We need a wooden toy semi-truck for children from 18 months that doubles as a shape sorter. The child pushes it round the floor, steers it by the cab with one small hand, and loads the trailer with blocks of four shapes, at least a dozen in all. Each shape must go only in its own place. The trailer has to come off and go back on without a parent's help, and swing at least 60 degrees each way so the truck gets round chair legs. It should grip and run quietly on a wooden floor.

We expect to sell about 20,000 a year at a middle price, so cost matters, but it mustn't feel cheap. Coupled and with all its blocks aboard, it has to go into our gift carton, 320 x 90 x 140 mm inside, and weigh no more than 700 g. It must pass the toy safety rules for under-threes. Nothing loose may fit the 31.7 mm small-parts cylinder, and anything fixed that a child can grip must stand a 90 N pull. Children will also lean on it, so allow 100 N. It'll be sucked and wiped clean, so the finishes have to suit that.

We're a normal mid-sized wooden toy maker: saws, moulders, CNC routers, lathes, and paint and varnish lines. Outside we can call on the usual suppliers for plastics, rubber, metal parts, textiles, magnets, printing and catalogue hardware.

The designer's answer:

**What a toddler does to it**

Three loads matter: a 100 N lean from above, a 90 N pull on anything fixed, and a sideways pull at the end of anything tall. Small fixed pieces become choking hazards if they come off, so their joints matter more than their bodies. The carton's 90 mm width must hold the body and a wheel on each side.

**Sorting on pegs, not through a lid**

A hollow trailer with shaped holes in its lid could fit the carton with small blocks. But it needs a hatch to empty it, with a hinge and catch that must survive 90 N, and it hides the blocks. Upright pegs need no moving piece.

Four pegs stand 44 mm apart in one row. They hold 5 rings, 4 triangles, 3 squares and 2 pentagons, 14 blocks of 12 mm. The falling heights give the child a second clue. The price is a round peg 62 mm tall, which stands 14.5 mm above the 105 mm cab.

**Making wrong blocks stop**

Each hole clears its own peg by 0.4 mm a side before finishing. The sizes are then set by the wrong pairings:

- The round peg is 17.7 mm across. The widest cornered hole is the 17 mm square.
- The pentagon peg's corners reach a 19.2 mm circle. The ring's bore is 18.5 mm.
- The triangle peg needs a square of at least 17.46 mm. The square hole gives 17 mm, the closest of these three.

**One solid trailer, with a thin nose**

A flat 12 mm board with an axle block below would save wood, but it adds a glue joint and leaves most of the pegs only shallow seats. I use one beech block, 41.5 mm deep at the rear and 12 mm over the tractor. It weighs about 165 g (236 cm³ at 0.7 g/cm³), which the mass limit allows.

The three cornered pegs stand behind the thin nose, where there is depth for 16 mm glued tenons of their own shape, which also set their angle. The triangle peg is the weakest: 90 N at 50 mm is 4.5 N m, and over a tenon modulus of about 167 mm³ that is 27 MPa, modest for beech along the grain, which breaks at about 110 MPa.

The round peg stands over the thin nose. It keeps its full thickness into a 7 mm seat, and a 4 x 30 screw comes up through the 5 mm floor. At the deck, 90 N x 62 mm over 544 mm³ gives 10 MPa in the peg.

With 100 N down on this peg, the deck spans from the tractor's rear axle to its own. The bending is about 2.6 N m. The wood beside the seat has a modulus near 520 mm³, so it sees about 5 MPa.

**A hitch with nothing to latch**

Magnets would couple easily, but a loose magnet is a swallowing hazard. A 7.9 mm beech pin under the trailer drops into a 9 mm socket in the chassis. The socket is 15 mm deep and the pin 13 mm long, so the deck's underside carries the weight and not the pin's tip. The mouth is countersunk to 14 mm to lead the pin in. With 90 N at its tip, the pin sees 24 MPa (90 x 13 / 48.4 mm³).

The pin sits 3 mm ahead of the tractor's rear axle, so the nose weight goes nearly straight into those wheels. The trailer's nose is a 20 mm radius about the pin and clears the cab by 2 mm with the pin centred in its socket. The underside clears the tyres by 1.5 mm as drawn, and by 1.1 mm once the truck's weight takes up the play in the axle and wheel bores.

**A cab to hold**

The chassis is a beech block 94 x 40 x 29.5 mm. A nose block, a back wall and a roof stand on it between two 10 mm sides, making a grip 60 mm wide with open windows. The sides are plywood, because their curved front pillar is only 9 to 10 mm wide and solid wood would have short grain there. Glue holds the cab, with three ring-shank nails a side.

**Wheels that grip and stay on**

Plain wooden discs are cheaper, but they slip and clatter. At 120,000 wheels a year, moulds are reasonable. Each wheel is an ABS rim with a solid TPE tyre of 70 Shore A, 44 mm across. The tyre is 0.5 mm tighter in radius than its seat, sits between flanges, and has a bead in a 2.5 mm deep channel.

The wheels turn singly on 5 mm steel axles, which helps on corners. If one wheel takes the whole 100 N at the far end of its bore, with the axle slid fully to that side, the axle sees 100 x 12 / 12.3 = 98 MPa, low for drawn steel wire, which yields at about 300 MPa.

Turned beech caps hold the wheels on. They are pressed over a rolled knurl, with epoxy that also sets in a groove in the axle. Caps pressed fully home leave 2 mm of side play an axle, so the fitter sets nothing.

The front and rear axles sit 8 mm from the ends of the wood. With 34 mm of chassis ahead of the front axle, a hand on the nose block would tip the cab forward. With 36 mm of trailer behind its axle, a hand there would lift the nose and could uncouple it, and a leaning child could fall. The top edge at each end is rounded to 8 mm too, so the flat tops stop right over the axles (8 - 8 = 0 mm beyond) and 100 N straight down on them has no lever. The pentagons' flat tops stop 1 mm short of the rear axle. A push on the rounding itself still has up to 8 mm of lever: 100 N there makes up to 0.8 N m, the truck's weight resists with under 0.3 N m, and that end tips. The wood above the end axles must be cut back until none lies beyond them; moving both axles out 8 mm instead would make the truck 321 mm long, too long for the carton. The tyres stick out 14 mm an end, which the carton has room for.

**How the pieces are made**

- The chassis, trailer, nose and roof are planed beech, each routed to one profile through its width, then drilled. The trailer's nose is also rounded in plan, and its inside corner and mortises keep a cutter's radius. The back wall is sawn from planed strip and drilled.
- The cornered pegs are sawn from moulded strip, with tenon and tip routed. The round peg, kingpin and caps are turned.
- The blocks are cut from 12 mm board and painted. Their cornered holes have 1.5 mm radii for the cutter.
- The cab sides are nested on the CNC router.
- The axles are cut from wire, knurled, grooved and zinc plated.
- The nails, the screw and a 6 x 20 dowel are bought.

Beech that shows is varnished, and the blocks and cab sides are painted, with water-based coatings. Glue faces stay bare.

**Order of assembly**

Finish the wooden pieces first. Glue the dowel, nose and back wall to the chassis, then the roof, then the sides, and drive the nails. Press the tyres on the rims. Pass each axle through its bore, add the wheels and press on the caps with epoxy. Glue the kingpin and pegs into the trailer, drive the screw and fit its wheels. Couple, load and pack.

**Check against the brief**

- *Carton:* met. The truck is 305 mm long over the tyres, 80 mm over the caps (82 mm if the axles slide opposite ways) and 119.5 mm to the round peg, inside 320 x 90 x 140 mm.
- *Blocks:* met, with 14 in four shapes for the dozen asked.
- *Each shape only in its place:* met on drawn sizes; check painted samples.
- *Small-parts cylinder:* met. The narrowest outline, the triangle's, is at least 37.5 mm wide however it is turned, against 31.7 mm.
- *Swing:* met, at a little over 90 degrees each way where 60 is needed.
- *Trailer on and off:* a 13 mm lift frees it. Recoupling is to be tested with children.
- *90 N pull:* to be tested. The pegs and kingpin have margin in bending. The tyres (which can be peeled from one side), the caps and the round peg's seat need samples.
- *100 N lean:* missed on the rounded ends, and with the trailer off on the 6 mm strip behind the tractor's rear axle, where the cab tips back; elsewhere to be tested, first on the flat tops at both ends and on the cab alone. The flat tops stop over the end axles, and the axle and deck sums leave ample margin.
- *700 g:* estimated at 613 g with all blocks, to be weighed.
- *Steering by one hand, grip and noise, finishes, other safety rules:* to be tested.
- *Middle price:* not costed; pieces, moulds and labour must be priced before release. Whether it feels cheap is to be judged on samples.

Some weak spots stay open. The solid tyres add mass, cool slowly in the mould and may sink a little. The roof's grain runs across the truck and the back wall's runs upright, so damp moves their joint unevenly; glued samples must go through damp and dry air. With the trailer off, 6 mm of the chassis's flat top lies behind its rear axle, because the socket's mouth needs the wood. A palm there rests mostly ahead of the axle, but a push on that strip alone tips the cab back. The axle must move back 6 mm to the end of the flat, in a longer chassis with the wood behind it cut lower.

design.py (build123d, millimetres) builds the pieces and their assembly, and ends with product, the parts list, where each made piece names the folder of its shop programs. Its other words: bodies: what moves as one, the first standing still; joins: how the copies of a body hold; joints: a tree, each at 0 in the pose drawn; after: joints that move first; holds_by: the pair that keeps a setting, or hand, or load; lifts_off: kept on by its weight, or free to be pulled out; loose: taken away before the rest moves; stops: copies that meet at the end of a range; rolls: how it runs on the floor; order: each copy with the way it comes from, and how far; show: about six seconds of the product at work; comes_out: pulls right out; along: threaded on before the wire is fixed; beside: lies by the product; carries: the load of its use; yearly: how many are made in a year; spec: the ratings, loads, sizes and flows of such a product; turn: leaves its place by turning.

FILE: design.py
"""Wooden shape-sorting semi-truck."""
from collections import namedtuple
from math import acos, atan2, degrees, hypot, radians, sqrt, tan

from build123d import *


# Tractor; lengths are from the front axle, heights from the floor
WIDTH = 40  # chassis, nose, back wall, roof and trailer
FRONT, CAB_REAR, CHASSIS_REAR = 8, -51, -86
BELLY, PLATFORM, CAB_TOP = 16, 45.5, 105  # the deck swings over the tyres at the platform's height
WHEELBASE = 76
CORNER_R, EDGE_R = 4, 2
NOSE_LONG, NOSE_HIGH, NOSE_R, NOSE_BACK_R = 15, 14, FRONT, 3  # rounded back to the axle: no flat top lies ahead of it
WALL_T = 8
HOUSING, HOUSING_PLAY = 6, 0.2  # the back wall stands this deep in the chassis
ROOF_LONG, ROOF_T, ROOF_R = 26, 10, 4
REBATE = 3  # and this deep in the roof
NOSE_X, WALL_X, WALL_FOOT = FRONT - NOSE_LONG / 2, CAB_REAR + WALL_T / 2, PLATFORM - HOUSING
ROOF_X, ROOF_Z = CAB_REAR + ROOF_LONG / 2, CAB_TOP - ROOF_T / 2
WALL_HIGH = CAB_TOP - ROOF_T + REBATE - WALL_FOOT
SIDE_T, SIDE_LOW, SIDE_EDGE_R = 10, 30.5, 1
PILLAR_R, ARCH_R, LOBE_R = 38, 25, 5
WINDOW_REAR, WINDOW_FRONT, SILL, WINDOW_TOP, WINDOW_R, WINDOW_CORNER_R = -42, -1.5, 68, 96, 30, 3

# Fastenings
NAIL_HEAD_D, NAIL_HEAD_H = 7, 1.2
NAIL_D, NAIL_LONG, NAIL_HOLE_D, PILOT_D, PILOT_DEEP = 2, 25, 2.5, 1.5, 15
NAIL_IN = SIDE_EDGE_R + NAIL_HEAD_D / 2  # from the cab side's edge: the whole head lies on the flat
NAILS = {"roof": (ROOF_X, CAB_TOP - NAIL_IN), "wall": (CAB_REAR + NAIL_IN, 52), "chassis": (-30, 36.5)}
DOWEL_D, DOWEL_LONG, DOWEL_HOLE_DEEP = 6, 20, 10.5  # under the nose
SCREW_D, SCREW_LONG, SCREW_HEAD_D, SCREW_POINT = 4, 30, 8, 4.8  # up through the deck into the round peg
SCREW_SUNK, SCREW_HOLE_D, SCREW_PILOT_D, SCREW_PILOT_DEEP = 0.2, 4.2, 2.8, 26
GLUE_PLAY, GLUE_ROOM = 0.1, 0.5  # off a glued pin's diameter, and under its end

# Trailer; lengths are from the kingpin
TRAILER_REAR, TRAILER_AXLE, DECK_T = -196, -188, 12
TAIL_R = TRAILER_AXLE - TRAILER_REAR  # rounded forward to the axle: no flat top lies behind it
DECK = PLATFORM + DECK_T
KNEE, SLOPE, SLOPE_R = -49, 35, 10
SWING = 26
HITCH = -73  # the kingpin's place on the tractor
KINGPIN_D, KINGPIN_IN, KINGPIN_OUT, KINGPIN_R = 8, 9.5, 13, 3
SOCKET_D, SOCKET_DEEP, SOCKET_MOUTH_D = 9, 15, 14  # countersunk, to lead the kingpin in

# Sorting pegs and blocks. A polygon's size is the radius of the circle inside it.
BLOCK_T, BLOCK_EDGE_R, HOLE_CORNER_R = 12, 1.5, 1.5
PEG_PLAY, PEG_CORNER_R, PEG_TIP_R, PEG_SPARE = 0.4, 1.2, 1, 2
FIRST_PEG, PEG_PITCH = -35, 44
Kind = namedtuple("Kind", "sides angle block corner_r hole count offset")
KINDS = {  # no block goes over another's peg; the triangle's peg is offset, so that its blocks lie over the middle of the deck
    "Ring": Kind(sides=0, angle=0, block=20, corner_r=0, hole=9.25, count=5, offset=0),
    "Triangle": Kind(sides=3, angle=30, block=14, corner_r=4.5, hole=6.1, count=4, offset=5),
    "Square": Kind(sides=4, angle=45, block=20, corner_r=2.5, hole=8.5, count=3, offset=0),
    "Pentagon": Kind(sides=5, angle=36, block=18, corner_r=3, hole=8.4, count=2, offset=0),
}
RING, TRIANGLE, SQUARE, PENTAGON = KINDS.values()
CORNERED = (TRIANGLE, SQUARE, PENTAGON)
PEG_AT = {kind: (FIRST_PEG - i * PEG_PITCH, kind.offset) for i, kind in enumerate(KINDS.values())}
TENON_LONG, TENON_SHOULDER, MORTISE_CORNER_R = 16, 0.5, 3  # a cornered peg's tenon has its shape, and so sets its angle
PEG_SEAT_D, PEG_SEAT_DEEP = 17.75, 7  # the round peg stands in the deck at its full thickness
LEAD = 0.5  # chamfer on what is pushed into a hole

# Wheels; widths are from the middle of the tread
TYRE_R, TYRE_HALF, SHOULDER_R = 22, 7.7, 16.5
CARCASS_R, CROWN_HALF, LUG_HALF = 20, 6.5, 7.4
RIDGE_R, RIDGE_WIDE = 15.5, 1  # a raised ring on each sidewall, which falls from there to the rim
STRETCH, BEAD_PLAY = 0.5, 0.1  # the solid tyre is this much tighter than the rim's seat; its bead keys into the rim's channel
LUGS, LUG_SWEEP, LUG_TIP, LUG_HEEL, LUG_OVER, LUG_DRAFT = 16, 6.5, 1.2, 2, 0.5, 30  # the lugs' flanks slope, to leave a mould of four segments
RIM_R, RIM_HALF, FLANGE_T, LIP_R, LIP_H, DISH_R, RIM_EDGE_R = 13, 8, 1.3, 11.3, 0.5, 9.75, 0.5
RIM_WALL, HUB_R, HUB_PROUD, DRAFT, BORE_TAPER = 2, 4.5, 1, 1, 0.1
SEAT_R, SEAT_HALF = DISH_R + RIM_WALL, RIM_HALF - FLANGE_T
CHANNEL_R, CHANNEL_HALF = 9.25, 1.25
WELL_R, DISH_FLOOR = CHANNEL_R - RIM_WALL, CHANNEL_HALF + RIM_WALL  # the cap stands in a well in the dish's floor
CAP_D, CAP_LONG, CAP_R = 12, 9, 2
CAP_HOLE_D, CAP_HOLE_DEEP, CAP_MOUTH_D = 4.9, 7, 6  # the countersunk mouth takes up spare glue
AXLE_D, AXLE_BORE, SIDE_PLAY = 5, 5.4, 1
KNURL_D, KNURL_PITCH, KNURL_LONG = 5.25, 0.6, 6.5  # over the crests, which pass the bores and bite into the caps
GROOVE_D, GROOVE_WIDE, GROOVE_FROM_END = 4.2, 1, 2.5  # the cap's glue sets in it as a locking ring
AXLE_Z = TYRE_R
WHEEL_Y = WIDTH / 2 + SIDE_PLAY / 2 + HUB_PROUD + RIM_HALF
CAP_Y = WHEEL_Y + RIM_WALL / 2 + SIDE_PLAY / 2
AXLE_LONG = 2 * (CAP_Y + CAP_HOLE_DEEP)  # caps that are pressed home leave each wheel its side play

LOW = (Align.CENTER, Align.CENTER, Align.MIN)
UNDER_ROUND_PEG = Location((*PEG_AT[RING], PLATFORM), (180, 0, 0))


def corners(sketch, *points):
    """The sketch's corners that lie nearest to the given points."""
    return [sketch.vertices().sort_by_distance((*point, 0))[0] for point in points]


def side_edges(part):
    """The edges round both side faces."""
    return part.edges().filter_by(lambda edge: abs(edge.center().Y) > WIDTH / 2 - 0.01)


def both_sides(x, z):
    """A place on each side face, for holes that go in from it."""
    return Locations(*[Location((x, side * WIDTH / 2, z), (-side * 90, 0, 0)) for side in (-1, 1)])


def chassis_profile():
    with BuildSketch() as profile:
        with Locations((CHASSIS_REAR, BELLY)):
            Rectangle(FRONT - CHASSIS_REAR, PLATFORM - BELLY, align=Align.MIN)
        fillet(corners(profile, (FRONT, BELLY), (CHASSIS_REAR, BELLY), (CHASSIS_REAR, PLATFORM)), CORNER_R)
    return profile.sketch


def make_chassis():
    with BuildPart() as chassis:
        extrude(Plane.XZ * chassis_profile(), WIDTH / 2, both=True)
        with Locations((WALL_X, 0, WALL_FOOT)):
            Box(WALL_T + HOUSING_PLAY, WIDTH, HOUSING, align=LOW, mode=Mode.SUBTRACT)
        under_cab = lambda edge: CAB_REAR - 1 < edge.center().X < FRONT - 1 and edge.center().Z > AXLE_Z
        fillet([edge for edge in side_edges(chassis) if not under_cab(edge)], EDGE_R)
        with Locations(Plane.XZ), Locations((0, AXLE_Z), (-WHEELBASE, AXLE_Z)):
            Hole(AXLE_BORE / 2)
        with both_sides(*NAILS["chassis"]):
            Hole(PILOT_D / 2, PILOT_DEEP)
        with Locations((HITCH, 0, PLATFORM)):
            CounterSinkHole(SOCKET_D / 2, SOCKET_MOUTH_D / 2, SOCKET_DEEP, 90)
        with Locations((NOSE_X, 0, PLATFORM)):
            Hole(DOWEL_D / 2, DOWEL_HOLE_DEEP)
    return chassis.part


def nose_profile():
    with BuildSketch() as profile:
        Rectangle(NOSE_LONG, NOSE_HIGH, align=(Align.CENTER, Align.MIN))
        fillet(corners(profile, (NOSE_LONG / 2, NOSE_HIGH)), NOSE_R)
        fillet(corners(profile, (-NOSE_LONG / 2, NOSE_HIGH)), NOSE_BACK_R)
    return profile.sketch


def make_nose():
    with BuildPart() as nose:
        extrude(Plane.XZ * nose_profile(), WIDTH / 2, both=True)
        fillet(side_edges(nose).filter_by_position(Axis.Z, 1, NOSE_HIGH + 1), EDGE_R)
        Hole(DOWEL_D / 2, DOWEL_HOLE_DEEP)
    return nose.part


def make_back_wall():
    with BuildPart() as wall:
        Box(WALL_T, WIDTH, WALL_HIGH, align=LOW)
        with both_sides(NAILS["wall"][0] - WALL_X, NAILS["wall"][1] - WALL_FOOT):
            Hole(PILOT_D / 2, PILOT_DEEP)
    return wall.part


def make_roof():
    with BuildPart() as roof:
        Box(ROOF_LONG, WIDTH, ROOF_T)
        across = roof.edges().filter_by(Axis.Y).group_by(Axis.X)
        fillet(across[-1], ROOF_R)
        fillet(across[0].sort_by(Axis.Z)[-1], ROOF_R)
        with Locations(((WALL_T - ROOF_LONG) / 2, 0, -ROOF_T / 2)):
            Box(WALL_T, WIDTH, REBATE, align=LOW, mode=Mode.SUBTRACT)
        with both_sides(0, NAILS["roof"][1] - ROOF_Z):
            Hole(PILOT_D / 2, PILOT_DEEP)
    return roof.part


def cab_side_profile():
    with BuildSketch() as window:
        with Locations((WINDOW_REAR, BELLY)):
            Rectangle(WINDOW_FRONT - WINDOW_REAR, WINDOW_TOP - BELLY, align=Align.MIN)
        fillet(corners(window, (WINDOW_FRONT, WINDOW_TOP)), WINDOW_R)
        split(bisect_by=Plane.XZ.offset(-SILL), keep=Keep.BOTTOM)
        fillet(corners(window, (WINDOW_REAR, WINDOW_TOP), (WINDOW_REAR, SILL), (WINDOW_FRONT, SILL)), WINDOW_CORNER_R)
    axle = Vector(0, AXLE_Z)
    lobe = axle + (FRONT - LOBE_R, sqrt((ARCH_R + LOBE_R) ** 2 - (FRONT - LOBE_R) ** 2))
    arch_rear = (-sqrt(ARCH_R**2 - (SIDE_LOW - AXLE_Z) ** 2), SIDE_LOW)
    arch_front = axle + (lobe - axle).normalized() * ARCH_R
    with BuildSketch() as profile:
        with BuildLine():
            Polyline((FRONT, lobe.Y), (FRONT, CAB_TOP), (CAB_REAR, CAB_TOP), (CAB_REAR, SIDE_LOW), arch_rear)
            RadiusArc(arch_rear, arch_front, ARCH_R)
            RadiusArc(arch_front, (FRONT, lobe.Y), -LOBE_R)
        make_face()
        fillet(corners(profile, (FRONT, CAB_TOP)), PILLAR_R)
        fillet(corners(profile, (CAB_REAR, CAB_TOP), (CAB_REAR, SIDE_LOW)), CORNER_R)
        fillet(corners(profile, arch_rear), LOBE_R)
        add(window.sketch, mode=Mode.SUBTRACT)
    return profile.sketch


def make_cab_side():
    with BuildPart() as side:
        extrude(cab_side_profile(), SIDE_T, dir=(0, 0, 1))
        fillet(side.edges().filter_by(Axis.Z, reverse=True), SIDE_EDGE_R)
        with Locations(*NAILS.values()):
            Hole(NAIL_HOLE_D / 2)
    return side.part


def make_nail():  # the rings on its shank are left off
    with BuildPart() as nail:
        with BuildSketch(Plane.XZ):
            with BuildLine():
                Polyline((0, NAIL_HEAD_H), (0, -NAIL_LONG), (NAIL_D / 2, NAIL_D - NAIL_LONG), (NAIL_D / 2, 0), (NAIL_HEAD_D / 2, 0))
                TangentArc((0, NAIL_HEAD_H), (NAIL_HEAD_D / 2, 0), tangent=(1, 0))
            make_face()
        revolve()
    return nail.part


def make_dowel():  # its flutes are left off
    with BuildPart() as dowel:
        Cylinder((DOWEL_D - GLUE_PLAY) / 2, DOWEL_LONG)
        chamfer(dowel.edges().filter_by(GeomType.CIRCLE), LEAD)
    return dowel.part


def trailer_profile():
    foot = (KNEE - (PLATFORM - BELLY) / tan(radians(SLOPE)), BELLY)
    with BuildSketch() as profile:
        Polygon((TRAILER_REAR, BELLY), foot, (KNEE, PLATFORM), (WIDTH / 2, PLATFORM), (WIDTH / 2, DECK), (TRAILER_REAR, DECK), align=None)
        fillet(corners(profile, foot, (KNEE, PLATFORM)), SLOPE_R)
        fillet(corners(profile, (TRAILER_REAR, BELLY)), CORNER_R)
        fillet(corners(profile, (TRAILER_REAR, DECK)), TAIL_R)
    return profile.sketch


def make_trailer():
    with BuildPart() as trailer:
        extrude(Plane.XZ * trailer_profile(), WIDTH / 2, both=True)
        split(bisect_by=Plane.YZ, keep=Keep.BOTTOM)
        with Locations((0, 0, PLATFORM)):
            Cylinder(WIDTH / 2, DECK_T, align=LOW)  # round nose
        rim = trailer.edges().filter_by(lambda edge: abs(edge.center().Y) > WIDTH / 2 - 0.01 or edge.center().X > 0)
        fillet(rim.filter_by(Axis.Z, reverse=True) + rim.group_by(Axis.X)[0], EDGE_R)
        with Locations(Plane.XZ), Locations((TRAILER_AXLE, AXLE_Z)):
            Hole(AXLE_BORE / 2)
        with Locations((0, 0, PLATFORM)):
            Hole(KINGPIN_D / 2, KINGPIN_IN)
        with Locations((*PEG_AT[RING], DECK)):
            Hole(PEG_SEAT_D / 2, PEG_SEAT_DEEP)
        with Locations(UNDER_ROUND_PEG):
            CounterSinkHole(SCREW_HOLE_D / 2, SCREW_HEAD_D / 2 + SCREW_SUNK, DECK_T, 90)
        for kind in CORNERED:
            extrude(Pos(*PEG_AT[kind], DECK) * mortise_profile(kind), -TENON_LONG - GLUE_ROOM, mode=Mode.SUBTRACT)
    return trailer.part


def make_kingpin():
    with BuildPart() as pin:
        with Locations((0, 0, -KINGPIN_OUT)):
            Cylinder((KINGPIN_D - GLUE_PLAY) / 2, KINGPIN_OUT + KINGPIN_IN, align=LOW)
        tip, root = pin.edges().filter_by(GeomType.CIRCLE).sort_by(Axis.Z)
        fillet(tip, KINGPIN_R)
        chamfer(root, LEAD)
    return pin.part


def outline(kind, size, corner_r):
    with BuildSketch() as shape:
        if kind.sides:
            RegularPolygon(size, kind.sides, major_radius=False, rotation=kind.angle)
            fillet(shape.vertices(), corner_r)
        else:
            Circle(size)
    return shape.sketch


def peg_high(kind):
    return kind.count * BLOCK_T + PEG_SPARE


def peg_profile(kind):
    return outline(kind, kind.hole - PEG_PLAY, PEG_CORNER_R)


def mortise_profile(kind, less=0):
    return outline(kind, kind.hole - PEG_PLAY - TENON_SHOULDER - less, MORTISE_CORNER_R - less)


def tenon_profile(kind):
    return mortise_profile(kind, less=GLUE_PLAY / 2)


def make_peg(kind):
    with BuildPart() as peg:
        extrude(peg_profile(kind), peg_high(kind))
        fillet(peg.edges().group_by(Axis.Z)[-1], PEG_TIP_R)
        extrude(tenon_profile(kind), -TENON_LONG)
        chamfer(peg.edges().group_by(Axis.Z)[0], LEAD)
    return peg.part


def make_round_peg():
    with BuildPart() as peg:
        extrude(Pos(0, 0, -PEG_SEAT_DEEP) * peg_profile(RING), PEG_SEAT_DEEP + peg_high(RING))
        foot, tip = peg.edges().filter_by(GeomType.CIRCLE).sort_by(Axis.Z)
        fillet(tip, PEG_TIP_R)
        chamfer(foot, LEAD)
        with Locations(Plane.XY.offset(-PEG_SEAT_DEEP).reverse()):
            Hole(SCREW_PILOT_D / 2, SCREW_PILOT_DEEP)
    return peg.part


def make_screw():
    r, head_r = SCREW_D / 2, SCREW_HEAD_D / 2
    with BuildPart() as screw:
        with BuildSketch(Plane.XZ):
            Polygon((0, 0), (0, -SCREW_LONG), (r, SCREW_POINT - SCREW_LONG), (r, r - head_r), (head_r, 0), align=None)
        revolve()
    return screw.part


def block_profile(kind):
    return outline(kind, kind.block, kind.corner_r) - outline(kind, kind.hole, HOLE_CORNER_R)


def make_block(kind):
    with BuildPart() as block:
        extrude(block_profile(kind), BLOCK_T)
        levels = block.edges().group_by(Axis.Z)
        fillet(levels[0] + levels[-1], BLOCK_EDGE_R)
    return block.part


def mirrored(points):
    """The corners (r, z) of a wheel's section, on the other side of the tread's middle."""
    return [(r, -z) for r, z in points]


def crowned(radius, *inner):
    """A section of the tyre: a crowned tread, and the corners that lead inward from its edge."""
    edge = sqrt(radius**2 - CROWN_HALF**2)
    with BuildSketch(Plane.XZ) as section:
        with BuildLine():
            Polyline((edge, CROWN_HALF), *inner, *mirrored(reversed(inner)), (edge, -CROWN_HALF))
            ThreePointArc((edge, -CROWN_HALF), (radius, 0), (edge, CROWN_HALF))
        make_face()
    return section.sketch


def lug(side):
    """A bar of the tread, which spreads toward its root."""
    with BuildPart() as bar:
        for r in (TYRE_R, SHOULDER_R - 1):
            tip, heel = (wide / 2 + (TYRE_R - r) * tan(radians(LUG_DRAFT)) for wide in (LUG_TIP, LUG_HEEL))
            with BuildSketch(Plane.XZ.offset(r)):
                Polygon((LUG_SWEEP / 2 - tip, -side * LUG_OVER), (LUG_SWEEP / 2 + tip, -side * LUG_OVER),
                        (heel - LUG_SWEEP / 2, side * RIM_HALF), (-heel - LUG_SWEEP / 2, side * RIM_HALF), align=None)
        loft(ruled=True)
    return bar.part


def make_tyre():
    with BuildPart() as tyre:
        for side in (1, -1):  # two staggered rows of lugs, each from just over the middle back to the shoulder
            with PolarLocations(0, LUGS, side * 90 / LUGS):
                add(lug(side))
        revolve(crowned(TYRE_R, (CARCASS_R, LUG_HALF), (SHOULDER_R, LUG_HALF)), mode=Mode.INTERSECT)
        ridge = [(RIDGE_R + RIDGE_WIDE / 2, TYRE_HALF), (RIDGE_R + RIDGE_WIDE / 2, RIM_HALF), (RIDGE_R - RIDGE_WIDE / 2, RIM_HALF)]
        bore, bead = SEAT_R - STRETCH, CHANNEL_HALF - BEAD_PLAY
        revolve(crowned(CARCASS_R, (SHOULDER_R, TYRE_HALF), *ridge, (RIM_R, SEAT_HALF), (bore + BORE_TAPER, SEAT_HALF), (bore, bead), (CHANNEL_R - STRETCH, bead)))
    return tyre.part


def make_rim():
    """+z is the outer face."""
    web, lean = RIM_WALL / 2, RIM_HALF * tan(radians(DRAFT))
    ledge, boss = RIM_HALF - LIP_H, -RIM_HALF - HUB_PROUD
    floor = [(WELL_R - lean, web), (WELL_R, DISH_FLOOR), (DISH_R - lean, DISH_FLOOR)]
    seat = [(RIM_R, RIM_HALF), (RIM_R, SEAT_HALF + lean), (SEAT_R, SEAT_HALF), (SEAT_R, CHANNEL_HALF + lean), (CHANNEL_R, CHANNEL_HALF)]
    with BuildPart() as rim:
        with BuildSketch(Plane.XZ) as section:
            Polygon((AXLE_BORE / 2, web), (AXLE_BORE / 2 + BORE_TAPER, boss), (HUB_R - lean, boss), (HUB_R, -web),
                    *mirrored(floor), (DISH_R, -RIM_HALF), *mirrored(seat), *reversed(seat),
                    (LIP_R + LIP_H / 2, RIM_HALF), (LIP_R, ledge), (DISH_R, ledge), *reversed(floor), align=None)
            fillet(corners(section, *floor, *mirrored(floor), (HUB_R, -web)), RIM_WALL / 2)
            roots = [(SEAT_R, SEAT_HALF), (CHANNEL_R, CHANNEL_HALF)]
            fillet(corners(section, *roots, *mirrored(roots), (DISH_R, ledge), (LIP_R, ledge), (RIM_R, RIM_HALF)), RIM_EDGE_R)
        revolve()
    return rim.part


def make_axle():  # steel wire; its knurls are drawn plain
    with BuildPart() as axle:
        Cylinder(AXLE_D / 2, AXLE_LONG)
        chamfer(axle.edges().filter_by(GeomType.CIRCLE), LEAD)
        with BuildSketch(Plane.XZ), Locations(*[(GROOVE_D / 2, end * (AXLE_LONG / 2 - GROOVE_FROM_END)) for end in (-1, 1)]):
            Rectangle(AXLE_D, GROOVE_WIDE, align=(Align.MIN, Align.CENTER))
        revolve(mode=Mode.SUBTRACT)
    return axle.part


def make_cap():
    with BuildPart() as cap:
        Cylinder(CAP_D / 2, CAP_LONG, align=LOW)
        fillet(cap.edges().group_by(Axis.Z)[-1], CAP_R)
        with Locations(Plane.XY.reverse()):
            CounterSinkHole(CAP_HOLE_D / 2, CAP_MOUTH_D / 2, CAP_HOLE_DEEP, 90)
    return cap.part


TRACTOR = Rot(0, 0, -SWING) * Pos(-HITCH, 0, 0)
AXLES = {"front": TRACTOR * Pos(0, 0, AXLE_Z), "middle": TRACTOR * Pos(-WHEELBASE, 0, AXLE_Z), "rear": Pos(TRAILER_AXLE, 0, AXLE_Z)}
SIDES = {"right": -1, "left": 1}


def on_axles(y):
    """A place on each side of each axle, +z outward."""
    return [axle * Location((0, side * y, 0), (-side * 90, 0, 0)) for axle in AXLES.values() for side in SIDES.values()]


def on_peg(kind, level=0):
    return Pos(*PEG_AT[kind], DECK + level * BLOCK_T)


def on_edge(kind, x, y, heading):
    return Location((x, y, kind.block), heading) * Rot(90, 0, 0) * Location((0, 0, -BLOCK_T / 2), -90 - 180 / kind.sides - kind.angle)


def tipped(x, y, z, heading, angle):
    return Location((x, y, z), heading) * Rot(0, angle, 0)


ASKEW_TILT = 22
ASKEW = on_peg(RING) * tipped(0, 0.15, 57.9, -85, ASKEW_TILT)

if __name__ == "__main__":
    side, nail, tyre, rim, axle, cap = make_cab_side(), make_nail(), make_tyre(), make_rim(), make_axle(), make_cap()
    ring, triangle, square, pentagon = map(make_block, KINDS.values())
    assembly = Compound(children=[
        TRACTOR * make_chassis(),  # Chassis-1
        TRACTOR * Pos(NOSE_X, 0, PLATFORM) * make_dowel(),  # Dowel-1
        TRACTOR * Pos(NOSE_X, 0, PLATFORM) * make_nose(),  # Nose-1
        TRACTOR * Pos(WALL_X, 0, WALL_FOOT) * make_back_wall(),  # Back wall-1
        TRACTOR * Pos(ROOF_X, 0, ROOF_Z) * make_roof(),  # Roof-1
        *[TRACTOR * Location((0, y, 0), (90, 0, 0)) * side for y in (-WIDTH / 2, WIDTH / 2 + SIDE_T)],  # Cab side
        *[TRACTOR * Location((x, s * (WIDTH / 2 + SIDE_T), z), (-s * 90, 0, 0)) * nail for s in SIDES.values() for x, z in NAILS.values()],  # Nail
        Location() * make_trailer(),  # Trailer-1
        Pos(0, 0, PLATFORM) * make_kingpin(),  # Kingpin-1
        on_peg(RING) * make_round_peg(),  # Round peg-1
        UNDER_ROUND_PEG * Pos(0, 0, -SCREW_SUNK) * make_screw(),  # Screw-1
        on_peg(TRIANGLE) * make_peg(TRIANGLE),  # Triangle peg-1
        on_peg(SQUARE) * make_peg(SQUARE),  # Square peg-1
        on_peg(PENTAGON) * make_peg(PENTAGON),  # Pentagon peg-1
        *[place * Rot(90, 0, 0) * axle for place in AXLES.values()],  # Axle
        *[place * rim for place in on_axles(WHEEL_Y)],  # Rim
        *[place * Location((0, s * WHEEL_Y, 0), (-90, 0, 0)) * tyre for place in AXLES.values() for s in SIDES.values()],  # Tyre
        *[place * cap for place in on_axles(CAP_Y)],  # Cap
        *[on_peg(RING, level) * ring for level in (0, 1)],  # Ring
        ASKEW * ring,  # Ring-3
        Pos(-24.3, -97.3, 0) * ring,  # Ring-4
        tipped(1.8, -84, 7.65, 17, 24) * ring,  # Ring-5
        *[on_peg(TRIANGLE, level) * triangle for level in (0, 1)],  # Triangle
        Location((-60, -52.5, 0), -59) * triangle,  # Triangle-3
        on_edge(TRIANGLE, -96, -42, 20) * triangle,  # Triangle-4
        *[on_peg(SQUARE, level) * square for level in (0, 1)],  # Square
        Location((-94, -95, 0), 14) * square,  # Square-3
        on_peg(PENTAGON) * pentagon,  # Pentagon-1
        on_edge(PENTAGON, -151, -70, 59) * pentagon,  # Pentagon-2
    ])

WHEELS = [f"{axle} {side} wheel" for axle in AXLES for side in SIDES]
STACKED = {f"{name}-{level + 1}": (KINDS[name], level) for name, high in (("Ring", 2), ("Triangle", 2), ("Square", 2), ("Pentagon", 1)) for level in range(high)}
PEGS = ["Round peg-1", "Triangle peg-1", "Square peg-1", "Pentagon peg-1"]
CAB = ["Chassis-1", "Nose-1", "Back wall-1", "Roof-1"]
CAB_CORNER = (CAB_REAR + SIDE_EDGE_R - HITCH, WIDTH / 2 + SIDE_T - SIDE_EDGE_R)
FULL_LOCK = round(degrees(atan2(*CAB_CORNER) + acos((WIDTH / 2 + SIDE_EDGE_R) / hypot(*CAB_CORNER))), 1)  # the trailer's side meets the cab's corner
DROP, TAKE_OFF = on_peg(RING, 2).position.Z - ASKEW.position.Z, 50
LIFT_CLEAR, DRIVE, PULL = 5, 150, 90  # PULL: the toy safety rules' pull, in newtons
UP, AHEAD, LEFT = Vector(0, 0, 1), TRACTOR.x_axis.direction, TRACTOR.y_axis.direction
ON_FLOOR = ["Ring-4", "Ring-5", "Triangle-3", "Triangle-4", "Square-3", "Pentagon-2"]


def put(copies, way, travel):
    return {"put": copies, "from": list(way), "travel": travel}


def lifted_first(kind, level):
    """The blocks above this one on its peg, taken off."""
    above = {f"lift {copy.lower()}": peg_high(kind) + LIFT_CLEAR for copy, (other, high) in STACKED.items() if other is kind and high > level}
    return {"askew ring.slide": TAKE_OFF, **above} if kind is RING else above


def wheel_set(n, place):
    """Steps that fit axle n, its two wheels and its caps."""
    steps = [put([f"Axle-{n + 1}"], place.y_axis.direction, 70)]
    for i, side in enumerate(SIDES.values(), 2 * n + 1):
        out = place.y_axis.direction * side
        steps += [{"group": WHEELS[i - 1], "steps": [{"put": [f"Rim-{i}"]}, put([f"Tyre-{i}"], out, 20)]},
                  put([f"@{WHEELS[i - 1]}"], out, 25), put([f"Cap-{i}"], out, 15)]
    return steps


product = {
    "name": "Shape-sorting semi-truck",
    "yearly": 20000,
    "pieces": {
        **{name: {"folder": name.lower().replace(" ", "_"), "material": "beech", "finish": "beech"}
           for name in ("Chassis", "Nose", "Back wall", "Roof", "Trailer", "Kingpin", "Round peg", "Triangle peg", "Square peg", "Pentagon peg", "Cap")},
        **{name: {"folder": name.lower(), "material": "beech", "finish": f"{colour} paint"}
           for name, colour in zip(KINDS, ("#8fdcf0", "#a6dc1e", "#ffd81e", "#ffa412"))},
        "Cab side": {"folder": "cab_side", "material": "plywood", "finish": "#e8202a paint"},
        "Tyre": {"folder": "tyre", "material": "TPE", "finish": "black rubber"},  # 70 Shore A
        "Rim": {"folder": "rim", "material": "ABS", "finish": "#b4b4be plastic"},
        "Axle": {"folder": "axle", "material": "cold-heading steel C10C", "finish": "zinc steel"},
        "Nail": {"bought": "dome-head ring-shank nail 2x25", "material": "steel", "finish": "chrome"},
        "Screw": {"bought": f"WOOD {SCREW_D}x{SCREW_LONG}", "material": "steel", "finish": "zinc steel"},
        "Dowel": {"bought": "fluted beech dowel 6x20", "material": "beech", "finish": "beech"},
    },
    "bodies": {
        # each axle with its two caps is free to turn and float in its bore; it is counted with the body that carries it
        "tractor": [*CAB, "Axle-1", "Axle-2", "Cap-1", "Cap-2", "Cap-3", "Cap-4"],
        "trailer": ["Trailer-1", "Kingpin-1", *PEGS, "Screw-1", "Axle-3", "Cap-5", "Cap-6"],
        **{wheel: [f"Rim-{i}", f"Tyre-{i}"] for i, wheel in enumerate(WHEELS, 1)},
        **{copy.lower(): [copy] for copy in (*STACKED, "Ring-3")},
        "blocks on the floor": ON_FLOOR,
    },
    "joins": [
        *[[a, b, "glue"] for a, b in (("Dowel-1", "Chassis-1"), ("Dowel-1", "Nose-1"), ("Nose-1", "Chassis-1"), ("Back wall-1", "Chassis-1"), ("Roof-1", "Back wall-1"))],
        *[[f"Cab side-{i}", copy, "glue"] for i in (1, 2) for copy in CAB],
        *[[f"Nail-{i}", copy, "press"] for i, copy in enumerate(["Roof-1", "Back wall-1", "Chassis-1"] * 2, 1)],  # driven into smaller pilots, where their rings hold
        *[[copy, "Trailer-1", "glue"] for copy in ("Kingpin-1", *PEGS)],
        *[[f"Tyre-{i}", f"Rim-{i}", "press"] for i in range(1, 7)],  # stretched over a flange, until the bead drops into the channel
        *[[f"Cap-{i}", f"Axle-{(i + 1) // 2}", join] for i in range(1, 7) for join in ("press", "glue")],  # pressed home over the knurl, with epoxy in its valleys and the groove
    ],
    "joints": [
        {"name": "hitch", "type": "hinge", "on": "tractor", "moves": "trailer", "at": [0, 0, PLATFORM], "axis": UP,
         "range": [-FULL_LOCK - SWING, FULL_LOCK - SWING], "lifts_off": True},
        *[{"name": f"{axle} {side} wheel", "type": "hinge", "on": "trailer" if axle == "rear" else "tractor", "moves": f"{axle} {side} wheel",
           "at": (place * Pos(0, s * WHEEL_Y)).position, "axis": place.y_axis.direction} for axle, place in AXLES.items() for side, s in SIDES.items()],
        {"name": "askew ring", "type": "turn-slide", "on": "trailer", "moves": "ring-3", "at": ASKEW.position, "axis": UP, "about": ASKEW.y_axis.direction,
         "range": {"slide": [DROP, TAKE_OFF], "turn": [-ASKEW_TILT, 0]}, "comes_out": True, "holds_by": "hand", "after": {"askew ring.turn": -ASKEW_TILT}},
        # stacked blocks are lifted by hand and fall back; rings can also turn on their peg
        *[{"name": f"lift {copy.lower()}", "type": "slide", "on": "trailer", "moves": copy.lower(), "at": on_peg(kind, level).position, "axis": UP,
           "range": [0, peg_high(kind) + LIFT_CLEAR], "comes_out": True, "holds_by": "hand",
           "after": lifted_first(kind, level)} for copy, (kind, level) in STACKED.items()],
        {"name": "leave blocks", "type": "slide", "on": "tractor", "moves": "blocks on the floor", "at": [-60, -80, 0], "axis": -AHEAD, "range": [0, 400], "loose": True, "after": {"hitch": -SWING}},
    ],
    "stops": [{"joint": "askew ring.slide", "at": DROP, "between": ["Ring-3", "Ring-2"]},
              *[{"joint": "hitch", "at": -s * FULL_LOCK - SWING, "between": ["Trailer-1", f"Cab side-{i}"]} for i, s in enumerate(SIDES.values(), 1)]],
    "rolls": {"along": AHEAD, "wheels": [[wheel, f"Tyre-{i}"] for i, wheel in enumerate(WHEELS[:4], 1)]},  # all six wheels roll, the trailer's along its own heading
    "beside": ON_FLOOR,
    "order": [
        {"put": ["Chassis-1"]}, put(["Dowel-1"], UP, 15), put(["Nose-1"], UP, 15), put(["Back wall-1"], UP, 15), put(["Roof-1"], UP, 15),
        put(["Cab side-1"], -LEFT, 20), put(["Nail-1", "Nail-2", "Nail-3"], -LEFT, 30),
        put(["Cab side-2"], LEFT, 20), put(["Nail-4", "Nail-5", "Nail-6"], LEFT, 30),
        *wheel_set(0, AXLES["front"]), *wheel_set(1, AXLES["middle"]),
        {"group": "trailer", "steps": [{"put": ["Trailer-1"]}, put(["Kingpin-1"], -UP, 15), put(PEGS, UP, 20), put(["Screw-1"], -UP, 35), *wheel_set(2, AXLES["rear"])]},
        put(["@trailer"], UP, 70),
        *[put([copy], UP, 70) for copy in (*STACKED, "Ring-3")],
        put(["Ring-4", "Triangle-3", "Triangle-4", "Square-3", "Pentagon-2"], UP, 50), put(["Ring-5"], UP, 50),
    ],
    "show": [
        {"move": {"askew ring.turn": -ASKEW_TILT}, "seconds": 0.5},
        {"move": {"askew ring.slide": DROP, "lift square-2": 30}, "seconds": 1},
        {"move": {"lift square-2": 0}, "seconds": 0.8},
        {"move": {"hitch": -SWING - 40}, "seconds": 1.2},
        {"move": {"hitch": -SWING}, "seconds": 0.8},
        {"move": {"roll": DRIVE, "leave blocks": DRIVE, **dict.fromkeys(WHEELS[4:], degrees(DRIVE / TYRE_R))}, "seconds": 2},
    ],
    "carries": [{"on": ["Roof-1"], "newtons": 100}, {"on": ["Round peg-1"], "newtons": 100}],
    "spec": {"loads": [{"on": "Cap-5", "newtons": PULL, "way": [0, -1, 0]}, {"on": "Tyre-5", "newtons": PULL, "way": [0, -1, 0]},
                       *[{"on": "Kingpin-1", "newtons": PULL, "way": way} for way in ([0, 0, -1], [0, 1, 0])],
                       *[{"on": peg, "newtons": PULL, "way": way, "at": (*PEG_AT[kind], DECK + peg_high(kind))}
                         for peg, kind in zip(PEGS, KINDS.values()) for way in (UP, [0, 1, 0])]]},
}
